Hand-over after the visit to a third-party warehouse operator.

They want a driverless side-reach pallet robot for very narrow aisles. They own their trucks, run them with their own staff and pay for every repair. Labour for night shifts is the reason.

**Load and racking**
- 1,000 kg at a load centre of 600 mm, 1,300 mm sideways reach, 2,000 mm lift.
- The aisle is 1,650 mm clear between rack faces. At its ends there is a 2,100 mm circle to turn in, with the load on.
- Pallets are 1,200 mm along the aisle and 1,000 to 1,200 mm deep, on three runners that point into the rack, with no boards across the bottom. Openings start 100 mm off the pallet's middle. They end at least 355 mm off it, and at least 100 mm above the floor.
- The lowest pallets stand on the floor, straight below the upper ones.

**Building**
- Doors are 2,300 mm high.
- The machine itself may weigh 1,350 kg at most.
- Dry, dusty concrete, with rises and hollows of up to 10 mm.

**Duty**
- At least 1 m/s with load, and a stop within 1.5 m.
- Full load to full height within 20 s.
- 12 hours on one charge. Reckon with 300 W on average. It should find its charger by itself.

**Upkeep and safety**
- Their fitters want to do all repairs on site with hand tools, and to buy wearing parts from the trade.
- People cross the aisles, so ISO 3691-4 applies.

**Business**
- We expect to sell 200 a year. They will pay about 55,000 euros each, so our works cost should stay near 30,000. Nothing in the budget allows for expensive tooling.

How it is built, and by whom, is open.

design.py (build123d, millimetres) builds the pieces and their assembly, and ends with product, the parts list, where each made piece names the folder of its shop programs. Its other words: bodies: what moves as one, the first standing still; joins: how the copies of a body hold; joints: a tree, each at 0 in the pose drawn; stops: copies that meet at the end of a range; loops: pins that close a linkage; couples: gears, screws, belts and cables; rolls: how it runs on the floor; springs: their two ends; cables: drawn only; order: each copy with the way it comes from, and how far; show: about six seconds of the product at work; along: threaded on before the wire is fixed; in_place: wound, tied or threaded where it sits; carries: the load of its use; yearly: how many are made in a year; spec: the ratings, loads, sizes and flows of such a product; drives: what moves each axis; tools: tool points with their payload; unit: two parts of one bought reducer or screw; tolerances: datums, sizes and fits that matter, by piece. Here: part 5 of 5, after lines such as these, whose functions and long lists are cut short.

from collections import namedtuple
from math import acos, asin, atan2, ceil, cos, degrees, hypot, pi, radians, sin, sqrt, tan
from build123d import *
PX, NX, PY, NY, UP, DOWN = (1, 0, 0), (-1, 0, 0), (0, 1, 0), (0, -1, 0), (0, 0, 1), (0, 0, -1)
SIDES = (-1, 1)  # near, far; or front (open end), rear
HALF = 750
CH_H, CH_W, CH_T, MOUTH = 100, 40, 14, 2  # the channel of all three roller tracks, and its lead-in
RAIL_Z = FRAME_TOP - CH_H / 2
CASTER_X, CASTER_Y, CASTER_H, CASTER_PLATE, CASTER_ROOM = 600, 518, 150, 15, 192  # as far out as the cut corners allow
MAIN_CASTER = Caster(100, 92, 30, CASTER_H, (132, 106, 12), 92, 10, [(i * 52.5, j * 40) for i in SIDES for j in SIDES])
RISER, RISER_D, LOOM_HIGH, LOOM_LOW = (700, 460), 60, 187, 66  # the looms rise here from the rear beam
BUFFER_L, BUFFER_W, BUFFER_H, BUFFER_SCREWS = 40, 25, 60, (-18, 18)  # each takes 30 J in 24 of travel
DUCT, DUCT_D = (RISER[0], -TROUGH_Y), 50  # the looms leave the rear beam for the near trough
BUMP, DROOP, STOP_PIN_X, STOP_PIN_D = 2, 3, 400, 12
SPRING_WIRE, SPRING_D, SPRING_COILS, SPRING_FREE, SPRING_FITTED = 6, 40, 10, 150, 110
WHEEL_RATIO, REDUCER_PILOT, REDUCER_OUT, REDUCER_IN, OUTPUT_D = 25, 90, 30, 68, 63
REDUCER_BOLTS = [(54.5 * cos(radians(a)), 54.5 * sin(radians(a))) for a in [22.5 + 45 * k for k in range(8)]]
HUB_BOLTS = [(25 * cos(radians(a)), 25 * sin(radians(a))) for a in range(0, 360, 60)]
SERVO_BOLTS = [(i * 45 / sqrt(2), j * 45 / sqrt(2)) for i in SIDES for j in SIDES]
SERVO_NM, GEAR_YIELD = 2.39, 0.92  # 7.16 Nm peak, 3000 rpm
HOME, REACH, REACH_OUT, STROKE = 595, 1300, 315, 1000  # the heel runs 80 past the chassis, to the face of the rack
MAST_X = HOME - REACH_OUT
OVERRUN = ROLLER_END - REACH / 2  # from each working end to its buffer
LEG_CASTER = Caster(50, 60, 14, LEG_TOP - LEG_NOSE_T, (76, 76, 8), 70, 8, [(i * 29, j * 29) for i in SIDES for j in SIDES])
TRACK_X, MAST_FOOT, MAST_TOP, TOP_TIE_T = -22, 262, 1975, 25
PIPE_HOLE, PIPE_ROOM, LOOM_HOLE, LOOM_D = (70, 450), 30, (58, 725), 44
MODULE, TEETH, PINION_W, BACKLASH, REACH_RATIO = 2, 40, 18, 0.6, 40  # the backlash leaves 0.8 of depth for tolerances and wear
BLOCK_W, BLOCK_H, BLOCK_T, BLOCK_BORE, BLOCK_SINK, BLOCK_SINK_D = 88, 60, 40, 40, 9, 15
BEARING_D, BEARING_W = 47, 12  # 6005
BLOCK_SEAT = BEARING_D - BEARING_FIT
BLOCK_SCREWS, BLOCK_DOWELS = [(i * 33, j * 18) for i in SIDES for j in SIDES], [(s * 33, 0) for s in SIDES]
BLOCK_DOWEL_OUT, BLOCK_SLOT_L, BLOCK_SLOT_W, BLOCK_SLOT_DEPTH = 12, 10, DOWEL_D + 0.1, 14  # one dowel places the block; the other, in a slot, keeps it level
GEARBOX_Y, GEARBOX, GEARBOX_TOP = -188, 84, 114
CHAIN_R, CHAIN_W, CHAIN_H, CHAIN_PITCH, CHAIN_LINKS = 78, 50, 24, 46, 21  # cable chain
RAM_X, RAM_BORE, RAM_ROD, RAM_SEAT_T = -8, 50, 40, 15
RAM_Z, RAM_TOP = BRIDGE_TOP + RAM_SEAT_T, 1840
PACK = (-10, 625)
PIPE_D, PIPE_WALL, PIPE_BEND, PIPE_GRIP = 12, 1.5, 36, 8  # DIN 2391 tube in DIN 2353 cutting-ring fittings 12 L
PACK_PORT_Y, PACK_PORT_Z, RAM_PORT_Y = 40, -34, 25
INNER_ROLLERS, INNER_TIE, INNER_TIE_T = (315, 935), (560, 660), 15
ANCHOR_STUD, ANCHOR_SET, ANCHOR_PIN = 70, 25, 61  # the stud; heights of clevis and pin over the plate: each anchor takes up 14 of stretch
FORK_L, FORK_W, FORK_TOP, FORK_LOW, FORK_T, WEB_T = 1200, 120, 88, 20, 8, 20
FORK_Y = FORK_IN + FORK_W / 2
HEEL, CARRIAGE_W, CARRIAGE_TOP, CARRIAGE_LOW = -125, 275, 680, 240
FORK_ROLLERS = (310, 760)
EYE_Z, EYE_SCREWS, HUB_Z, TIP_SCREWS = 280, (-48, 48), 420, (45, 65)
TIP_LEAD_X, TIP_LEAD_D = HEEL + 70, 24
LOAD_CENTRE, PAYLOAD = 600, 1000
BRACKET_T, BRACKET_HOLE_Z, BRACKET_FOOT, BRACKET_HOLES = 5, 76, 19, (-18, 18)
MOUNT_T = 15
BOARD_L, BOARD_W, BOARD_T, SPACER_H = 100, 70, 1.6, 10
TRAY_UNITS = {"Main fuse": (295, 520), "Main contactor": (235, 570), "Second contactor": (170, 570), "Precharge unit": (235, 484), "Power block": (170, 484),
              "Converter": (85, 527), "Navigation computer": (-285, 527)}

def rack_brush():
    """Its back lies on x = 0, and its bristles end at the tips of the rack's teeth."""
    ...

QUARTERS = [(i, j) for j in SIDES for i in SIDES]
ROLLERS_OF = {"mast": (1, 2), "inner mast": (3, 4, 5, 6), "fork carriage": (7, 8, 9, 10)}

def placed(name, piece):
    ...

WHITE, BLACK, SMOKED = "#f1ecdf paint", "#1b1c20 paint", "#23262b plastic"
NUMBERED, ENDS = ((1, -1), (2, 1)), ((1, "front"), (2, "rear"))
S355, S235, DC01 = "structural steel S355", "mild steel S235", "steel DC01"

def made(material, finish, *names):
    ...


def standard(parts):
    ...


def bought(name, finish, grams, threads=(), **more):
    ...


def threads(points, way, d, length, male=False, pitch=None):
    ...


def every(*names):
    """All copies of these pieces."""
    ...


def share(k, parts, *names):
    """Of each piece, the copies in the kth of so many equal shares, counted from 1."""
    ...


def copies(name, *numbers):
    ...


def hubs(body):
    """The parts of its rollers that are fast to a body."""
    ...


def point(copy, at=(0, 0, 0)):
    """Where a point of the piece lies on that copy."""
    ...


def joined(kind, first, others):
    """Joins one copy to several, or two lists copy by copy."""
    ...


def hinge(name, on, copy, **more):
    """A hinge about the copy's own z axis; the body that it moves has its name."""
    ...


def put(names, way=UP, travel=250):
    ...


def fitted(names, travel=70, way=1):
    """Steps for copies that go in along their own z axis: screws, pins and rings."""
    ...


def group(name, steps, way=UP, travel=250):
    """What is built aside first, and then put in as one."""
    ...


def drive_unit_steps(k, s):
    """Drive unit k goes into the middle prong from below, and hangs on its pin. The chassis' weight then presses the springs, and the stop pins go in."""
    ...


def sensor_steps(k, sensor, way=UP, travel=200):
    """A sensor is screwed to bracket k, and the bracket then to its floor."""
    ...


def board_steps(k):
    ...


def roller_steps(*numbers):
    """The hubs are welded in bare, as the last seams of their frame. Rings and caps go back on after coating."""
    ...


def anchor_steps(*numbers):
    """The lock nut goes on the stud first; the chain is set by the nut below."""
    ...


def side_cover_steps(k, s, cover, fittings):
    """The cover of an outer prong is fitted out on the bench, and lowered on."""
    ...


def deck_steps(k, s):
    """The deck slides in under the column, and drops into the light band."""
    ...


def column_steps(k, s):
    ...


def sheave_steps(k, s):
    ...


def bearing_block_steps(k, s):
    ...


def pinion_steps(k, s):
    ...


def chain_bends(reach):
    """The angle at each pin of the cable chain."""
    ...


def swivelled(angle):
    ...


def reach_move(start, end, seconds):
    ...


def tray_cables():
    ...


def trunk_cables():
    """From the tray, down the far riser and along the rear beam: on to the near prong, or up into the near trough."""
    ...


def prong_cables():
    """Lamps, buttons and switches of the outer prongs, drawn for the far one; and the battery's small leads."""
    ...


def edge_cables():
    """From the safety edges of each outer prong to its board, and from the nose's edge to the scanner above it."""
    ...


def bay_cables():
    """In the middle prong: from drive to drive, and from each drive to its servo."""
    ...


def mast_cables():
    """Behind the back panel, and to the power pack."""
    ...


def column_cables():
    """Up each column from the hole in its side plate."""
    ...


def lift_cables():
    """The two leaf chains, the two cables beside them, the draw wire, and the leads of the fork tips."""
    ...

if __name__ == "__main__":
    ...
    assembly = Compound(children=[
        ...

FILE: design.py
        *placed("Rack brush", rack_brush()),  # Rack brush
    ])

SERVO = "servo motor 48 V 750 W 3000 rpm, 80 flange, with holding brake and two-channel absolute encoder, IP65"
WHEEL_GEAR = "planetary reducer 25:1, 90 mm, flange output on tapered roller bearings, IP65"
REACH_GEAR = "right-angle bevel planetary reducer 40:1, hollow shaft 25, with bushed torque arm"
CASTER = "twin-wheel swivel castor 100 mm, polyurethane, 600 kg, tapped plate 105 x 80"
LOW_CASTER = "low twin-wheel swivel castor 50 mm, cast polyamide on needle bearings, 600 kg, tapped plate 58 x 58"
ROLLER = "combined roller bearing 4.455, 70.1 x 23, sealed, with adjustable side roller and weld-in stub 35"
RAM = "hydraulic lift cylinder 50 / 40 x 1000, single acting, 200 bar, with hose-burst valve"
EDGE = "pressure-sensitive safety edge 34 x 10, EPDM, two break contacts, 24 V, self-adhesive"
CONTACTOR = "safety contactor 48 V 200 A, 24 V coil, with mirror contact"
SHEAVE_BEARING = "deep groove ball bearing 6206-2RS, 30 x 62 x 16"
SERVO_THREADS = lambda face, way: threads([(x, y, face) for x, y in SERVO_BOLTS], way, 5, 18)
BARREL = threads([(0, 0, 0)], DOWN, 22, 12, True, 1)
SENSOR_THREADS = threads([(x, 0, BRACKET_HOLE_Z) for x in BRACKET_HOLES], PY, 5, 9)
REACH_RANGE = [-REACH_OUT - OVERRUN, REACH - REACH_OUT + OVERRUN]
PINION_R = MODULE * TEETH / 2
CHAIN_BEND = degrees(2 * asin(CHAIN_PITCH / (2 * CHAIN_R)))
FORK_POINT = [MAST_X + HEEL - LOAD_CENTRE, 0, FORK_TOP]

MAST_FRAME = [
    {"put": ["Bridge-1"]}, put("Cylinder seat-1"), put(every("Leg bar"), NX, 50),
    put("Side plate-1", NY, 50), put("Side plate-2", PY, 50), put("Tilt shoe-1", NY, 30), put("Tilt shoe-2", PY, 30), put(every("Leg nose"), NX, 30),
    put(every("Outer channel"), UP, 600), *group("middle tie", [{"put": ["Middle tie-1"]}, put("Anchor bar-1", DOWN, 30)], PX, 120), put("Upper tie-1", PX, 120), put(every("Cover post"), NX, 30),
    put(every("Panel rail"), PX, 30), *roller_steps(*ROLLERS_OF["mast"]),
]

CARRIAGE = [
    {"put": ["Carriage plate-1"]}, put(every("Inner fork web"), DOWN, 700), put("Fork anchor plate-1", PX, 120), put("Wire lug-1", PY, 30), put(every("Outer fork web"), DOWN, 800),
    put(every("Fork top"), DOWN, 80), put("Carriage lip-1", UP, 30), *roller_steps(*ROLLERS_OF["fork carriage"]),
    put(every("Tip sensor"), DOWN, 60), *fitted(every("Tip screw")), put("Pallet camera-1", PX, 120), *fitted(every("Camera screw")),
    put("Sensor hub-1", PX, 120), *fitted(every("Sensor hub screw")), *fitted(every("Fork bush"), 30), *anchor_steps(3, 4),
]
CROSSHEAD = [{"put": ["Crosshead-1"]}, put("Sheave axle-1", PY, 190), *sheave_steps(1, -1), *sheave_steps(2, 1)]
INNER_MAST = [
    {"put": every("Inner channel")}, put("Roller stop-1", PY, 40), put("Roller stop-2", NY, 40), put("Inner tie-1", PX, 30), put("Head plate-1", UP, 30), *roller_steps(*ROLLERS_OF["inner mast"]),
    *group("crosshead", CROSSHEAD, NX, 200), *fitted(every("Head screw")), *group("fork carriage", CARRIAGE, DOWN, 600),
]
BACK_PANEL = [{"put": ["Back panel-1"]}, *fitted(["Servo drive-3", "Power block-2", "Network switch-1"]), *fitted(every("Panel unit screw")), *board_steps(3)]
WHOLE_MAST = [
    *MAST_FRAME, *[put(share(k, 2, "Leg caster head", "Leg caster fork", "Leg caster wheels"), DOWN, 100) for k in (1, 2)], *fitted(every("Leg caster screw")), *fitted(every("Loom bush"), 30),
    put("Pane frame-1", NX, 30), *fitted(every("Frame screw")),
    *group("reach gearmotor", [{"put": every("Reach reducer", "Reach reducer input", "Reach reducer output", "Torque bush")}, put(["Servo-3", "Servo rotor-3"], UP, 50), *fitted(share(3, 3, "Servo screw"))], PX, 120),
    *fitted(every("Gearbox screw")), *group("near shaft", [{"put": ["Half shaft-1"]}, put(copies("Key", 3, 4), UP, 20)], NY, 450), {"put": ["Shaft coupling-1"], "path": [[0, 40, 0], [120, 0, 0]]},
    *group("far shaft", [{"put": ["Half shaft-2"]}, put("Key-5", UP, 20)], PY, 450), *fitted(every("Coupling screw")), *bearing_block_steps(1, -1), *bearing_block_steps(2, 1),
    put(every("Cylinder", "Cylinder rod"), NX, 150), *fitted(every("Cylinder screw")), put("Lift pipe-1", PY, 400), {"put": ["Power pack-1"], "path": [[0, 0, PIPE_GRIP + 4], [0, 50, 0]]}, *fitted(every("Pack screw")),
    put("Height encoder-1", PX, 120), *fitted(every("Encoder screw")), *fitted(copies("Limit switch", 3, 4)), *anchor_steps(1, 2),
    *group("inner mast", INNER_MAST, UP, 2000), *fitted(["Rod screw-1"]), put("Top tie-1", UP, 100), *fitted(every("Top tie screw")),
    *fitted(every("Radio")), *fitted(every("Masthead screw")),
]
CHASSIS_FRAME = [
    {"put": ["Rear beam-1"]}, put("Back plate-1", PX, 30), put(every("Prong floor"), DOWN, 30), put(every("Prong wall")), put(every("Reach channel")),
    put(every("Bulkhead")), put(every("Caster plate")), put(every("Deck post")), put(every("Prong end"), NX, 30), put(every("Sill")), put(every("Skirt"), DOWN, 50),
    put(every("Slot roof")), put(every("Inner deck beam", "Outer deck beam")),
    put(every("Near middle wall", "Far middle wall")), put(every("Middle rib", "Rear rib", "Lid rib", "Spring yoke")),
    put("Nose floor-1", DOWN, 30), put(every("Nose skirt", "Nose"), NX, 120), put(every("Middle deck"), UP, 30),
]
ELECTRICS_TRAY = [
    {"put": ["Electrics tray-1"]}, put("DIN rail-1", UP, 40), *fitted(every("Rail screw")), put(every("Safety controller", "Motion controller"), UP, 20),
    put([f"{name}-1" for name in TRAY_UNITS], UP, 100), *fitted(every("Tray unit screw")),
]
DRIVE_TRAY = [{"put": ["Drive tray-1"]}, put(copies("Servo drive", 1, 2), UP, 60), *fitted(every("Drive screw")), *sensor_steps(3, "Floor camera-1")]
CHARGE_CONTACTS = [
    *group("charging contacts", [{"put": ["Contact plate-1"]}, *fitted(every("Contact bar")), *fitted(every("Bar screw")), *fitted(every("Bar nut"))], NY, 40),
    *fitted(every("Contact screw")), *fitted(every("Contact nut"), 20),
]

product = {
    "name": "Side-reach pallet robot for very narrow aisles",
    "yearly": 200,
    "pieces": {
        **made(S355, WHITE, "Back plate", "Rear beam", "Prong floor", "Prong wall", "Bulkhead", "Caster plate", "Deck post", "Prong end", "Sill",
               "Near middle wall", "Far middle wall", "Middle rib", "Rear rib", "Nose floor", "Middle deck", "Middle lid", "Lid rib",
               "Inner deck beam", "Outer deck beam", "Spring yoke"),
        **made(S355, BLACK, "Reach channel", "End stop", "Cradle plate", "Cradle arm", "Cradle tie", "Spring seat", "Side plate", "Tilt shoe", "Leg bar", "Leg nose", "Panel rail", "Wire lug",
               "Bridge", "Cylinder seat", "Outer channel", "Anchor bar", "Cover post", "Inner channel", "Inner tie", "Head plate", "Roller stop",
               "Crosshead", "Outer fork web", "Inner fork web", "Fork top", "Carriage plate", "Carriage lip", "Fork anchor plate"),
        **made(S235, WHITE, "Skirt", "Nose", "Nose skirt", "Slot roof", "Rail cover", "Deck", "Guide plate"),
        **made(S235, BLACK, "Trough", "Trough lid", "Middle tie", "Upper tie", "Top tie", "Back panel", "Pane frame"),
        **made(DC01, WHITE, "Near cover", "Far cover", "Top frame", "Lower column cover", "Upper column cover"),
        **made(S235, "zinc steel", "Electrics tray", "Drive tray", "Sensor bracket", "Lift pipe"),
        **made("steel C45", "steel", "Rack", "Half shaft"),
        **made("steel C45", "blackened steel", "Pinion", "Sheave", "Wheel hub", "Shaft coupling"),
        **made("hardened shaft steel", "steel", "Sheave axle"),
        **made("alloy steel 42CrMo4", "blackened steel", "Pivot pin"),
        **made("free-cutting steel 11SMnPb30", "zinc steel", "Spring guide", "Spring cup", "Shaft washer", "Sheave spacer", "Pulley sleeve", "Pinion spacer"),
        **made("spring steel", "blackened steel", "Wheel spring"),
        **made("aluminium 6061-T6", "aluminium", "Bearing block"),
        **made("aluminium 5052-H32", "#54443a paint", "Type plate"),
        **made("copper", "copper", "Contact bar"),
        **made("phenolic laminate", "#8c3626 plastic", "Contact plate"),
        **made("acetal (POM)", "black plastic", "Cable pulley"),
        **made("acrylic", SMOKED, "Light band", "Lower light strip", "Upper light strip"),
        **made("PC", "clear", "Lower pane", "Upper pane"),
        **made("acetal (POM)", "#f0b81c plastic", "Stop box"),
        **made("FR4", "green plastic", "Output board"),
        **standard({"Rack screw": "ISO4762 M6x30", "Caster screw": "ISO4762 M10x25", "Reducer screw": "ISO4762 M5x20", "Servo screw": "ISO4762 M5x25",
                    "Hub screw": "ISO4762 M6x25", "Battery screw": "ISO4762 M8x16", "Tray unit screw": "ISO4762 M4x8", "Rail screw": "ISO4762 M4x6",
                    "Drive screw": "ISO4762 M4x8", "Panel unit screw": "ISO4762 M4x8", "Board screw": "ISO4762 M3x6", "Bracket screw": "ISO4762 M5x10",
                    "Sensor screw": "ISO4762 M5x12", "Block screw": "ISO4762 M8x45", "Shaft screw": "ISO4762 M8x16", "Gearbox screw": "ISO4762 M10x55",
                    "Cylinder screw": "ISO4762 M10x30", "Pack screw": "ISO4762 M8x25", "Encoder screw": "ISO4762 M4x10", "Axle screw": "ISO4762 M10x25",
                    "Sensor hub screw": "ISO4762 M4x8", "Top tie screw": "ISO4762 M8x40", "Masthead screw": "ISO4762 M4x10", "Rail cover screw": "ISO10642 M5x12",
                    "End stop screw": "ISO10642 M6x25", "Trough screw": "ISO10642 M4x12", "Leg caster screw": "ISO10642 M8x22", "Lid screw": "ISO10642 M5x16",
                    "Deck screw": "ISO10642 M5x16", "Contact screw": "ISO10642 M4x12", "Bar screw": "ISO10642 M5x20", "Buffer screw": "ISO10642 M6x20",
                    "Lashing screw": "ISO10642 M8x12", "Head screw": "ISO10642 M10x40", "Tip screw": "ISO10642 M4x16", "Camera screw": "ISO10642 M4x20",
                    "Trough side screw": "ISO10642 M4x16", "Trough lid screw": "ISO10642 M4x12", "Tie mount screw": "ISO10642 M4x16",
                    "Panel screw": "ISO7380 M5x12", "Frame screw": "ISO7380 M5x12", "Pane screw": "ISO7380 M5x12", "Box screw": "ISO7380 M4x10",
                    "Preload screw": "ISO4026 M12x35", "Preload nut": "ISO4032 M12", "Block dowel": "ISO2338 6x30",
                    "Drive tray screw": "ISO7380 M5x12", "Chain end screw": "ISO7380 M4x8", "Cover screw": "ISO7380 M5x8",
                    "Rod screw": "ISO4026 M8x20", "Coupling screw": "ISO4026 M8x12", "Stop pin": "ISO4026 M12x25", "Contact nut": "ISO4032 M4", "Bar nut": "ISO4032 M5",
                    "Mount nut": "ISO4032 M8", "Anchor nut": "ISO4032 M12", "Anchor lock nut": "ISO4032 M12", "Clinch nut": "CLINCH M4",
                    "Shaft bearing outer": "BEARING 6005", "Shaft bearing inner": "BEARING 6005"}),
        "Sheave bearing outer": bought(SHEAVE_BEARING, "steel", 135),
        "Sheave bearing inner": bought(SHEAVE_BEARING, "steel", 65),
        "Servo": bought(SERVO, "black paint", 2500),
        "Servo rotor": bought(SERVO, "steel", 1000),
        "Wheel reducer": bought(WHEEL_GEAR, "aluminium", 2700, SERVO_THREADS(-REDUCER_IN, UP) + threads([(x, y, 0) for x, y in REDUCER_BOLTS], DOWN, 5, 8)),
        "Wheel reducer input": bought(WHEEL_GEAR, "steel", 200),
        "Wheel reducer output": bought(WHEEL_GEAR, "steel", 1100, threads([(x, y, REDUCER_OUT) for x, y in HUB_BOLTS], DOWN, 6, 14)),
        "Reach reducer": bought(REACH_GEAR, "aluminium", 4600, SERVO_THREADS(GEARBOX_TOP, DOWN)),
        "Reach reducer input": bought(REACH_GEAR, "steel", 220),
        "Reach reducer output": bought(REACH_GEAR, "steel", 1000),
        "Torque bush": bought(REACH_GEAR, "black plastic", 50),
        "Tyre": bought("press-on tyre 200 / 160 x 70, polyurethane 93 Shore A on a steel band", "#b4502a plastic", 1900),
        "Caster head": bought(CASTER, "zinc steel", 1700, threads([(x, y, CASTER_H) for x, y in MAIN_CASTER.bolts], DOWN, 10, 12)),
        "Caster fork": bought(CASTER, "zinc steel", 1900),
        "Caster wheels": bought(CASTER, "#b4502a plastic", 2200),
        "Roller stub": bought(ROLLER, "steel", 325),
        "Roller cap": bought(ROLLER, "steel", 50),
        "Roller ring": bought(ROLLER, "steel", 440),
        "Leg caster head": bought(LOW_CASTER, "blackened steel", 430, threads([(x, y, LEG_CASTER.height) for x, y in LEG_CASTER.bolts], DOWN, 8, 8)),
        "Leg caster fork": bought(LOW_CASTER, "blackened steel", 380),
        "Leg caster wheels": bought(LOW_CASTER, "black plastic", 260),
        **{f"{name} bush": bought(f"snap-in cable bush for a {d} mm hole, polyamide", "black plastic", 4) for name, d in (("Loom", LOOM_D), ("Duct", DUCT_D), ("Riser", RISER_D), ("Fork", TIP_LEAD_D))},
        "Key": bought("parallel key DIN 6885 A 8 x 7 x 28", "steel", 12),
        "Snap ring": bought("retaining ring (circlip) DIN 472 62 x 2", "blackened steel", 11),
        "Pivot clip": bought("retaining ring (circlip) DIN 471 20 x 1.2", "blackened steel", 1.5),
        "Pivot bush": bought("flanged plain bush 20 x 23 x 11.5, steel and bronze with PTFE lining", "bronze", 13),
        "Tie mount": bought("screw-on cable tie mount, polyamide, with M4 brass bush", "black plastic", 2, threads([(0, 0, 0)], UP, 4, 8)),
        "Rack brush": bought("strip brush 18 long, polyamide bristles, self-adhesive", "black plastic", 6),
        **{name: bought(f"{EDGE}, {form}", "black rubber", grams) for name, form, grams in (
            ("Side bumper", "1060 long", 330), ("Corner bumper", "300 long", 95), ("End bumper", "116 long", 36), ("Back bumper", "1036 long", 322), ("Nose bumper", "192 long with two corners", 80))},
        "Buffer": bought("cellular polyurethane buffer 60 x 25 x 40, 30 J, on a steel plate with two M6", "black plastic", 100, threads([(x, 0, 0) for x in BUFFER_SCREWS], UP, 6, 10)),
        "Rubber mount": bought("anti-vibration mount 25 x 15 with two M8 studs", "black rubber", 28, threads([(0, 0, 0)], DOWN, 8, 10, True) + threads([(0, 0, MOUNT_T)], UP, 8, 13, True)),
        "Cylinder": bought(RAM, "black paint", 13500),
        "Cylinder rod": bought(RAM, "chrome", 11500),
        "Power pack": bought("hydraulic power pack 48 V 2.2 kW, 7.7 l/min, 3 l tank, with motor controller and its safe enable, pressure transducer, check, 140 bar relief and proportional lowering valves", "#3a3f46 paint", 16000),
        "Chain anchor": bought("anchor bolt M12 for leaf chain BL534, with pin", "zinc steel", 120, threads([(0, 0, ANCHOR_SET)], DOWN, 12, ANCHOR_STUD, True)),
        **{name: bought("cable chain 18 x 38 inside, pitch 46, R78, polyamide, with strain-relief end brackets", "black plastic", 22) for name in ("Cable chain foot", "Cable chain link", "Cable chain head")},
        "Cable gland": bought("cable gland M12 x 1.5 for 3 to 6.5 mm", "black plastic", 4, threads([(0, 0, 0)], DOWN, 12, 8, True, 1.5)),
        "Battery": bought("lithium iron phosphate battery 48 V 75 Ah, 150 A, with fuse, protection board, thermistors and charge switch", "#2d4f7c paint", 36000),
        "Main fuse": bought("fuse holder with a 150 A and a 50 A fuse, 80 V", "grey plastic", 160),
        "Main contactor": bought(CONTACTOR, "black plastic", 450),
        "Second contactor": bought(CONTACTOR, "black plastic", 450),
        "Precharge unit": bought("precharge unit 48 V, 24 V relay and 22 ohm 50 W resistor", "aluminium", 140),
        "Power block": bought("two-pole distribution terminal block 160 A, with a fuse for each branch", "grey plastic", 220),
        "Converter": bought("DC-DC converter 48 V to 24 V 300 W, with input fuse", "aluminium", 650),
        "Navigation computer": bought("fanless navigation computer 24 V 35 W, with inertial unit and a power-over-Ethernet switch", "#3a3f46 paint", 1700),
        "Network switch": bought("Ethernet switch 25 W, fed by its uplink, with three ports that pass the power on", "#3a3f46 paint", 260),
        "Safety controller": bought("safety controller 24 V 6 W, two channels, for 35 mm rail", "yellow plastic", 480),
        "Motion controller": bought("motion controller 24 V 5 W, CAN and RS-485, for 35 mm rail", "grey plastic", 320),
        "DIN rail": bought("mounting rail 35 x 7.5 x 190", "zinc steel", 62),
        "Servo drive": bought("servo drive 48 V 25 A, 60 A peak, with safe torque off and brake output", "#3a3f46 paint", 560),
        "Board spacer": bought("hexagon spacer M3 x 10, male and female", "brass", 2, threads([(0, 0, 0)], DOWN, 3, 5, True) + threads([(0, 0, SPACER_H)], DOWN, 3, 7)),
        "Safety scanner": bought("safety laser scanner 24 V 5 W, 5 m, with a two-channel input", "black plastic", 550, SENSOR_THREADS),
        "Floor camera": bought("code-reading camera 4 W, with ring light, power over Ethernet", "black paint", 170, SENSOR_THREADS),
        "Pallet camera": bought("3D camera 4 W, power over Ethernet", "black paint", 240, threads([(0, y, 0) for y in EYE_SCREWS], PX, 4, 11)),
        "Radio": bought("WiFi and 5G radio with antenna, 5 W, power over Ethernet", "black plastic", 150),
        "Tip sensor": bought("photoelectric sensor 24 V 0.5 W", "black plastic", 30, threads([(x, 0, 0) for x in TIP_SCREWS], DOWN, 4, 11)),
        "Sensor hub": bought("M8 sensor distribution box 24 V, four ports", "black plastic", 90),
        "Height encoder": bought("draw-wire encoder 2500 mm, 24 V 1 W, CAN", "aluminium", 450),
        "Limit switch": bought("inductive proximity sensor M12 x 1, 4 mm range, 24 V, with lock nut", "steel", 25, threads([(0, 0, 0)], DOWN, 12, CH_T - 1, True, 1)),
        "Stop button": bought("emergency stop button 22 mm, two break contacts, 24 V", "#d2231a plastic", 45, BARREL),
        "Reset button": bought("push button 22 mm, 24 V", "#2f9c80 plastic", 25, BARREL),
        "Mode selector": bought("selector switch 22 mm, 24 V, two positions", "black plastic", 30, BARREL),
        "Charge socket": bought("panel socket 22 mm for the hand charger, 58 V 40 A, with cap", "black plastic", 45, BARREL),
        "Panel nut": bought("panel nut M22 x 1", "black plastic", 2, threads([(0, 0, 0)], UP, 22, 5, False, 1)),
        "Stop collar": bought("emergency stop collar 52 mm", "#f0b81c plastic", 3),
        "Main switch": bought("snap-in rocker switch 11 x 30, 60 V 3 A", "black plastic", 8),
        "Corner lamp": bought("LED signal lamp 24 V 2 W, self-adhesive flange", "#b878f0 plastic", 50),
        "Band tape": bought("green LED tape 24 V 7 W, 960 long, self-adhesive", "white plastic", 30),
        "Column tape": bought("green LED tape 24 V 5 W, 640 long, self-adhesive", "white plastic", 20),
    },
    "bodies": {
        "chassis": ["Back plate-1"],
        **{f"caster {k}": [f"Caster fork-{k}"] for k in range(1, 5)},
        **{f"caster wheel {k}": [f"Caster wheels-{k}"] for k in range(1, 5)},
        **{f"leg caster {k}": [f"Leg caster fork-{k}"] for k in (1, 2)},
        **{f"leg wheel {k}": [f"Leg caster wheels-{k}"] for k in (1, 2)},
        **{f"{end} cradle": share(k, 2, "Cradle plate", "Cradle arm", "Cradle tie", "Spring seat", "Spring guide", "Pivot bush", "Wheel reducer", "Reducer screw") + share(k, 3, "Servo", "Servo screw") for k, end in ENDS},
        **{f"{end} wheel": share(k, 2, "Wheel reducer output", "Wheel hub", "Hub screw", "Tyre") for k, end in ENDS},
        **{f"{end} rotor": [f"Servo rotor-{k}", f"Wheel reducer input-{k}"] for k, end in ENDS},
        "mast": every("Side plate", "Tilt shoe", "Leg bar", "Leg nose", "Panel rail", "Bridge", "Cylinder seat", "Outer channel", "Middle tie", "Upper tie", "Anchor bar", "Cover post", "Leg caster head", "Leg caster screw", "Loom bush",
                      "Bearing block", "Block screw", "Shaft bearing outer", "Reach reducer", "Gearbox screw", "Cylinder", "Cylinder screw", "Power pack", "Pack screw", "Height encoder", "Encoder screw",
                      "Top tie", "Top tie screw", "Radio", "Masthead screw", "Back panel", "Panel screw", "Panel unit screw", "Lower column cover", "Upper column cover", "Cover screw",
                      "Lower light strip", "Upper light strip", "Column tape", "Stop box", "Network switch", "Cable chain head",
                      "Block dowel", "Torque bush", "Lift pipe", "Pane frame", "Frame screw", "Lower pane", "Upper pane", "Pane screw", "Box screw", "Rack brush")
                + hubs("mast") + share(3, 3, "Servo", "Servo screw", "Servo drive", "Output board", "Board spacer", "Board screw") + share(1, 2, "Chain anchor", "Anchor nut", "Anchor lock nut", "Cable gland")
                + share(2, 2, "Power block", "Limit switch", "Stop button", "Reset button", "Chain end screw") + copies("Panel nut", 7, 8, 9, 10),
        **{f"chain link {k + 1}": [link] for k, link in enumerate(every("Cable chain link"))},
        **{f"roller {k + 1}": [ring_copy] for k, ring_copy in enumerate(every("Roller ring"))},
        "cross shaft": every("Half shaft", "Shaft coupling", "Coupling screw", "Key", "Pinion spacer", "Shaft bearing inner", "Pinion", "Shaft washer", "Shaft screw", "Reach reducer output"),
        "reach rotor": ["Servo rotor-3", "Reach reducer input-1"],
        "inner mast": every("Inner channel", "Inner tie", "Head plate", "Roller stop", "Crosshead", "Head screw", "Rod screw", "Cylinder rod", "Sheave axle", "Sheave spacer", "Sheave bearing inner", "Pulley sleeve", "Axle screw")
                      + hubs("inner mast"),
        **{f"sheave {k}": share(k, 2, "Sheave", "Sheave bearing outer", "Snap ring") for k in (1, 2)},
        **{f"pulley {k}": [f"Cable pulley-{k}"] for k in (1, 2)},
        "fork carriage": every("Outer fork web", "Inner fork web", "Fork top", "Carriage plate", "Carriage lip", "Fork anchor plate", "Wire lug", "Tip sensor", "Tip screw", "Pallet camera", "Camera screw", "Sensor hub", "Sensor hub screw", "Fork bush")
                         + hubs("fork carriage") + share(2, 2, "Chain anchor", "Anchor nut", "Anchor lock nut", "Cable gland"),
    },
    # The frames are MAG welded in jigs, and straightened until each pair of tracks holds its gauge within 0.3. The side rollers enter their tracks
    # backed off, and are then set. The side covers are TIG welded and dressed. Light guides, lamps, brushes and bumpers are bonded with acrylic foam tape.
    # Every screw and nut is set with medium threadlocker. Those of hubs and reducers are of class 12.9.
    "joins": [
        *joined("weld", "Back plate-1", every("Rear beam", "Prong wall", "Prong floor", "Near middle wall", "Far middle wall")),
        *joined("weld", "Rear beam-1", every("Prong wall", "Near middle wall", "Far middle wall", "Rear rib")),
        *[join for k in (1, 2) for join in joined("weld", f"Prong floor-{k}", share(k, 2, "Prong wall", "Bulkhead", "Sill", "Skirt", "Prong end", "Inner deck beam", "Outer deck beam"))],
        *[join for k in (1, 2) for beam in share(k, 2, "Inner deck beam", "Outer deck beam") for join in joined("weld", beam, share(k, 2, "Bulkhead"))], *joined("weld", every("Sill"), every("Slot roof")),
        *[join for k in (1, 2) for join in joined("weld", f"Prong wall-{k}", share(k, 2, "Reach channel", "Bulkhead", "Caster plate", "Prong end"))],
        *joined("weld", every("Caster plate"), every("Bulkhead")), *joined("weld", every("Caster plate"), every("Deck post")),
        *[join for wall in every("Near middle wall", "Far middle wall") for join in joined("weld", wall, every("Middle rib", "Rear rib", "Lid rib", "Spring yoke", "Nose", "Nose skirt"))],
        *joined("weld", every("Near middle wall", "Far middle wall"), every("Middle deck")), ["Nose skirt-1", "Nose floor-1", "weld"],
        *joined("weld", every("Near cover", "Far cover"), every("Top frame")),
        *[join for k in (1, 2) for join in joined("weld", f"Deck-{k}", share(k, 2, "Guide plate"))],
        *[join for k in (1, 2) for piece in ("Cradle plate", "Cradle tie", "Spring seat") for join in joined("weld", f"{piece}-{k}", share(k, 2, "Cradle arm"))],
        *joined("weld", "Bridge-1", every("Side plate", "Leg bar", "Cylinder seat")), *joined("weld", every("Side plate"), every("Outer channel")),
        *joined("weld", every("Side plate"), every("Leg bar")), *joined("weld", every("Leg bar"), every("Leg nose")),
        *joined("weld", every("Side plate"), every("Tilt shoe")), *joined("weld", every("Side plate"), every("Panel rail")), *joined("weld", "Anchor bar-1", every("Middle tie", "Panel rail")),
        *[join for k in (1, 2) for join in joined("weld", f"Outer channel-{k}", every("Middle tie", "Upper tie") + share(k, 2, "Cover post"))],
        *[join for k in (1, 2) for join in joined("weld", f"Inner channel-{k}", every("Inner tie", "Head plate") + [f"Roller stop-{k}"])],
        *joined("weld", "Carriage plate-1", every("Outer fork web", "Inner fork web", "Carriage lip", "Fork anchor plate")), ["Inner fork web-2", "Wire lug-1", "weld"],
        *joined("weld", every("Fork top"), every("Outer fork web")), *joined("weld", every("Fork top"), every("Inner fork web")), *joined("weld", "Fork anchor plate-1", every("Inner fork web")),
        *joined("weld", every("Roller stub"), every("Side plate") + copies("Inner channel", 1, 1, 2, 2) + copies("Outer fork web", 1, 1, 2, 2)),
        *joined("press", every("Pivot bush"), every("Cradle arm")), *joined("press", every("Tyre"), every("Wheel hub")),
        *joined("press", every("Spring guide"), copies("Spring seat", 1, 1, 2, 2)), *joined("snap", every("Pivot clip"), copies("Pivot pin", 1, 1, 2, 2)),
        *[join for k in (1, 2) for join in joined("press", f"Side plate-{k}", share(k, 2, "Block dowel"))],
        *joined("crimp", "Lift pipe-1", every("Cylinder", "Power pack")),  # by the cutting rings
        *joined("press", "Trough-2", every("Clinch nut")),
        *joined("snap", every("Loom bush", "Duct bush", "Riser bush", "Fork bush"), [*every("Side plate"), "Rear beam-1", *copies("Caster plate", 2, 4), *every("Inner fork web")]),
        *joined("press", every("Shaft bearing outer"), every("Bearing block")), *joined("press", every("Sheave bearing outer"), copies("Sheave", 1, 1, 2, 2)),
        *joined("snap", every("Safety controller", "Motion controller"), ["DIN rail-1"] * 2), *joined("snap", every("Snap ring"), every("Sheave")), ["Main switch-1", "Near cover-1", "snap"],
        *joined("glue", every("Light band"), every("Top frame")), *joined("glue", every("Band tape"), every("Light band")),
        *joined("glue", every("Lower light strip", "Upper light strip"), every("Lower column cover", "Upper column cover")),
        *joined("glue", every("Column tape"), [f"{strip} light strip-{k}" for k in (1, 2) for strip in ("Lower", "Upper")]),
        *joined("glue", every("Corner lamp"), ["Near cover-1"] * 2 + ["Far cover-1"] * 2), *joined("glue", every("Side bumper", "Corner bumper"), copies("Skirt", 1, 2, 1, 1, 2, 2)),
        ["Nose bumper-1", "Nose skirt-1", "glue"], *joined("glue", every("End bumper"), every("Prong end")), ["Back bumper-1", "Back plate-1", "glue"], ["Type plate-1", "Back plate-1", "glue"],
        *joined("glue", every("Rack brush"), copies("Lower column cover", 1, 1, 2, 2)),
    ],
    "joints": [
        {"name": "reach", "type": "slide", "on": "chassis", "moves": "mast", "at": [MAST_X, 0, RAIL_Z], "axis": NX, "range": REACH_RANGE},
        {"name": "lift", "type": "slide", "on": "mast", "moves": "inner mast", "at": [MAST_X + RAM_X, 0, INNER_ROLLERS[1]], "axis": UP, "range": [0, STROKE]},
        {"name": "forks", "type": "slide", "on": "inner mast", "moves": "fork carriage", "at": [MAST_X + TRACK_X, 0, FORK_ROLLERS[0]], "axis": UP, "range": [0, STROKE]},
        *[hinge(f"{end} cradle", "chassis", f"Pivot pin-{k}", range=[-BUMP, DROOP]) for k, end in ENDS],  # the droop is for hollows in the floor
        *[hinge(f"{end} wheel", f"{end} cradle", f"Tyre-{k}") for k, end in ENDS],
        *[hinge(f"{end} rotor", f"{end} cradle", f"Servo rotor-{k}") for k, end in ENDS],
        *[hinge(f"caster {k}", "chassis", f"Caster fork-{k}", at=point(f"Caster fork-{k}", (0, 0, CASTER_H - 18))) for k in range(1, 5)],
        *[hinge(f"caster wheel {k}", f"caster {k}", f"Caster wheels-{k}") for k in range(1, 5)],
        hinge("cross shaft", "mast", "Reach reducer output-1"), hinge("reach rotor", "mast", "Servo rotor-3"),
        *[hinge(f"roller {k}", body, f"Roller ring-{k}") for body, numbers in ROLLERS_OF.items() for k in numbers],
        *[hinge(f"leg caster {k}", "mast", f"Leg caster fork-{k}", at=point(f"Leg caster fork-{k}", (0, 0, LEG_CASTER.height - 12))) for k in (1, 2)],
        *[hinge(f"leg wheel {k}", f"leg caster {k}", f"Leg caster wheels-{k}") for k in (1, 2)],
        *[hinge(f"sheave {k}", "inner mast", f"Sheave-{k}") for k in (1, 2)],
        *[hinge(f"pulley {k}", "inner mast", f"Cable pulley-{k}") for k in (1, 2)],
        *[hinge(f"chain link {k + 1}", f"chain link {k}" if k else "chassis", f"Cable chain link-{k + 1}", axis=NY, range=[-bend, CHAIN_BEND - bend], limp=True) for k, bend in enumerate(chain_bends(0))],
    ],
    "loops": [{"between": [f"chain link {CHAIN_LINKS}", "mast"], "at": point("Cable chain head-1"), "axis": NY}],
    "stops": [
        {"joint": "reach", "at": REACH_RANGE[0], "between": ["Roller ring-1", "Buffer-3"]},
        {"joint": "reach", "at": REACH_RANGE[1], "between": ["Roller ring-1", "Buffer-1"]},
        *[{"joint": "lift", "at": at, "between": ["Cylinder rod-1", "Cylinder-1"]} for at in (0, STROKE)],
        {"joint": "forks", "at": STROKE, "between": ["Roller ring-8", "Roller stop-1"]},
        *[{"joint": f"{end} cradle", "at": at, "between": [f"Cradle arm-{2 * k}", f"Stop pin-{2 * k}"]} for k, end in ENDS for at in (-BUMP, DROOP)],
    ],
    "couples": [
        *[{"follows": f"{end} rotor", "drive": f"{end} wheel", "ratio": WHEEL_RATIO, "between": [f"Wheel reducer input-{k}", f"Wheel reducer output-{k}"], "unit": True} for k, end in ENDS],
        {"follows": "cross shaft", "drive": "reach", "ratio": -180 / (pi * PINION_R), "between": ["Pinion-1", "Rack-1"]},
        {"follows": "reach rotor", "drive": "cross shaft", "ratio": REACH_RATIO, "between": ["Reach reducer input-1", "Reach reducer output-1"], "unit": True},
        {"follows": "forks", "drive": "lift", "ratio": 1, "cable": True},
    ],
    "springs": [{"copy": copy, "from": [f"{end} cradle", point(copy)], "to": ["chassis", point(copy, (0, 0, SPRING_FITTED))]} for k, end in ENDS for copy in share(k, 2, "Wheel spring")],
    "rolls": {"along": PY, "wheels": [[f"{end} wheel", f"Tyre-{k}"] for k, end in ENDS] + [[f"caster wheel {k}", f"Caster wheels-{k}"] for k in range(1, 5)]
              + [[f"leg wheel {k}", f"Leg caster wheels-{k}"] for k in (1, 2)]},
    "drives": [
        *[{"joint": f"{end} wheel", "by": [f"Servo-{k}", f"Servo rotor-{k}"], "rated": round(SERVO_NM * WHEEL_RATIO * GEAR_YIELD), "peak": 160, "speed": 688, "brake": True} for k, end in ENDS],
        {"joint": "reach", "by": ["Servo-3", "Servo rotor-3"], "rated": 2100, "peak": 4000, "speed": 250, "brake": True},  # 2.39 Nm x 40 x 0.9 on a 40 mm radius; the drive limits the peak
        {"joint": "lift", "by": ["Cylinder-1", "Cylinder rod-1"], "rated": 26500, "peak": 27500, "speed": 65, "brake": True},  # 135 bar at 2.2 kW, 140 at the relief valve; its brake is the check valve
    ],
    "tools": [{"on": "Fork top-1", "at": FORK_POINT, "payload_kg": PAYLOAD}],
    "carries": [{"on": every("Fork top"), "newtons": PAYLOAD * 9.81}],

    # 48 V, 150 A: battery, main fuse, two contactors in series, power block 1. Its 60 A branch feeds both wheel drives (25 A each), its 80 A branch
    #   the cable chain and power block 2, with the reach drive (30 A fuse) and the power pack (70 A fuse); these two never run together.
    #   The first contactor closes on no load; the precharge unit then fills the drives' capacitors with 2.3 A at most, and the second bridges it.
    #   The charging contacts are dead until the battery closes its charge switch. The hand socket goes to the 50 A fuse and to the minus block.
    # 24 V, 12 A: the converter, ahead of the contactors. It feeds the computer, both controllers, the three output boards (2 A fuse each), and the
    #   drives' logic and brakes. The rocker switch turns the battery on. The steel frames are tied to neither pole, and carry the heat away.
    # Each servo has a motor and brake cable and an encoder cable from its drive. Drives, pack and height encoder hang on the motion controller's bus.
    # The four stop buttons and the safety edges of both outer prongs lie in series on two channels, through the boards' trunks; the edges of a prong
    #   plug into each other at their mitres, and the back's edge into that of the near rear corner. The nose's edge goes to its scanner's input. This loop and all three scanners go to the safety controller.
    # Until the tyres' grip is proven, the robot keeps to 1.0 m/s and brakes at 0.5 m/s2; then 1.2 m/s and 0.7 m/s2 are set.
    # Turns are slow enough to stop within the give of the back's edge.
    # Every stop is a safe stop 1: the motors brake on a watched ramp. Only at standstill, or if the ramp fails, two channels set the safe
    #   torque off of all three drives and take the enable from pump and lowering valve, and the holding brakes close.
    #   A button or an edge then also drops both contactors, one on each channel; a scanner leaves them closed.
    # The nose scanner finds the pallet. Its field on the open side must be free before the robot turns or the mast reaches; it then watches between the forks.
    # The pack's pressure tells the load: over 1100 kg the lift stops. Lowering stops when that pressure falls, or the draw wire shows that the forks
    #   have landed, before the chains go slack. The head plate, 7.5 above the chains, keeps them on their sheaves.
    # The output boards switch lamps and tapes, and read reset buttons, selector, limit switches and fork tips (both on one input).
    #   With the selector at "hand", a reset button held down opens the wheel brakes for towing. The scanners also give the map for navigation.
    # Cameras and radio take data and power over Ethernet: from the computer, or from the network switch on the mast.
    # Cables are tied down every 200 mm; ties and plugs aren't drawn
    "cables": [*tray_cables(), *trunk_cables(), *prong_cables(), *edge_cables(), *bay_cables(), *mast_cables(), *column_cables(), *lift_cables()],
    "order": [
        *CHASSIS_FRAME,
        *[put(share(k, 4, "Caster head", "Caster fork", "Caster wheels"), DOWN, 160) for k in range(1, 5)], *fitted(every("Caster screw")),
        *[{"put": [copy], "path": [[0, -point(copy)[1], 0], [0, 0, 70]]} for copy in every("Tie mount")], *fitted(every("Tie mount screw"), 40), *fitted(every("Lashing screw")), *drive_unit_steps(1, -1), *drive_unit_steps(2, 1),
        *fitted(every("Duct bush", "Riser bush"), 30), put("Trough-1", UP, 40), *group("far trough", [{"put": ["Trough-2"]}, *fitted(every("Clinch nut"), 10)], UP, 40),
        *fitted(every("Trough screw", "Trough side screw"), 40), *fitted(copies("Limit switch", 1, 2), 50),
        put(every("Rack"), UP, 30), *fitted(every("Rack screw"), 40), put(every("Rail cover"), UP, 30), *fitted(every("Rail cover screw")),
        *fitted(copies("Buffer", 3, 4)), *fitted(share(2, 2, "Buffer screw")),
        *group("drive tray", DRIVE_TRAY, DOWN, 150), *fitted(every("Drive tray screw")), *sensor_steps(4, "Safety scanner-3"), *sensor_steps(1, "Safety scanner-1"), *sensor_steps(2, "Safety scanner-2"),
        *board_steps(1), *board_steps(2), *fitted(every("Rubber mount")), *group("electrics tray", ELECTRICS_TRAY), *fitted(every("Mount nut")), put("Battery-1"), *fitted(every("Battery screw")),
        put(every("Middle lid", "Trough lid"), UP, 30), *fitted(every("Lid screw", "Trough lid screw")),
        *side_cover_steps(1, -1, "Near cover-1", [*fitted(["Mode selector-1"]), *fitted(["Main switch-1"]), *CHARGE_CONTACTS]), *side_cover_steps(2, 1, "Far cover-1", fitted(["Charge socket-1"])),
        *group("mast", WHOLE_MAST, NX, 1300),
        *[step for k in (1, 2) for step in group(f"end stop {k}", [{"put": [f"End stop-{k}"]}, *fitted([f"Buffer-{k}"]), *fitted(share(k, 4, "Buffer screw"))], NX, 60)], *fitted(every("End stop screw")),
        *pinion_steps(1, -1), *pinion_steps(2, 1),
        put("Cable chain foot-1", UP, 60), *[{"put": [link], "in_place": "threaded"} for link in every("Cable chain link", "Cable chain head")],
        *fitted(copies("Chain end screw", 1, 2)), {"put": copies("Chain end screw", 3, 4), "path": [[0, 0, 60], [400, 0, 0]]},
        *group("back panel", BACK_PANEL, PX, 100), *fitted(every("Panel screw")), put(every("Lower pane", "Upper pane"), PX, 30), *fitted(every("Pane screw")),
        *column_steps(1, -1), *column_steps(2, 1), *deck_steps(1, -1), *deck_steps(2, 1),
        put("Side bumper-1", NY, 30), put("Side bumper-2", PY, 30), *[put(f"Corner bumper-{k + 1}", (i, j, 0), 30) for k, (i, j) in enumerate(QUARTERS)], put(every("End bumper", "Nose bumper"), NX, 30), put("Back bumper-1", PX, 30), put("Type plate-1", PX, 20),
    ],
    "show": [
        *reach_move(0, -REACH_OUT, 0.6),
        {"move": swivelled(180), "seconds": 0.1},
        {"move": {"roll": 700}, "seconds": 1.1},
        {"move": {"lift": STROKE - 60}, "seconds": 1.3},
        *reach_move(-REACH_OUT, REACH - REACH_OUT, 1.2),
        {"move": {"lift": STROKE}, "seconds": 0.3},
        *reach_move(REACH - REACH_OUT, -REACH_OUT, 1.2),
        {"move": swivelled(0), "seconds": 0.1},
        {"move": {"lift": 80, "roll": 0}, "seconds": 1.2},
    ],
    # Gauges set each rack from its channel's running face and from the back plate. Its seat is free of paint, and its screws are
    # tightened to 10 Nm, 9 kN each: their grip alone holds it. A spare rack is fitted in the same way.
    "tolerances": {"Bearing block": {"general": "ISO 2768-mK", "datums": [[0, (BLOCK_BORE + BLOCK_H) / 4, 0], [0, BLOCK_SEAT / 2, BLOCK_T - BEARING_W / 2], [*BLOCK_DOWELS[0], BLOCK_T / 2]],
                                     "features": [{"at": [BLOCK_DOWELS[1][0], s * BLOCK_SLOT_W / 2, BLOCK_SLOT_DEPTH / 2], "place": 0.03} for s in SIDES]}},
    "spec": {"size": [None, 2 * HALF, None], "grams": 1200000, "volts": 48, "watts": 300, "run_hours": 12,
             "work": [{"drive": "lift", "by": "fluid", "out": "forks", "travel": STROKE, "newtons": PAYLOAD * 9.81, "rated": 26500}],
             "flows": [{"of": "hydraulic oil", "bar": 140, "in": point("Power pack-1", (PIPE_HOLE[0] - PACK[0], PACK_PORT_Y, PACK_PORT_Z + 2 * PIPE_GRIP)),
                        "out": point("Cylinder-1", (RAM_BORE, 0, PIPE_HOLE[1] - RAM_Z)), "bore": 7}],
             "loads": [{"on": f"Fork top-{k}", "newtons": PAYLOAD * 9.81 / 2, "way": DOWN, "at": [FORK_POINT[0], s * FORK_Y, FORK_TOP]} for k, s in NUMBERED]},
}
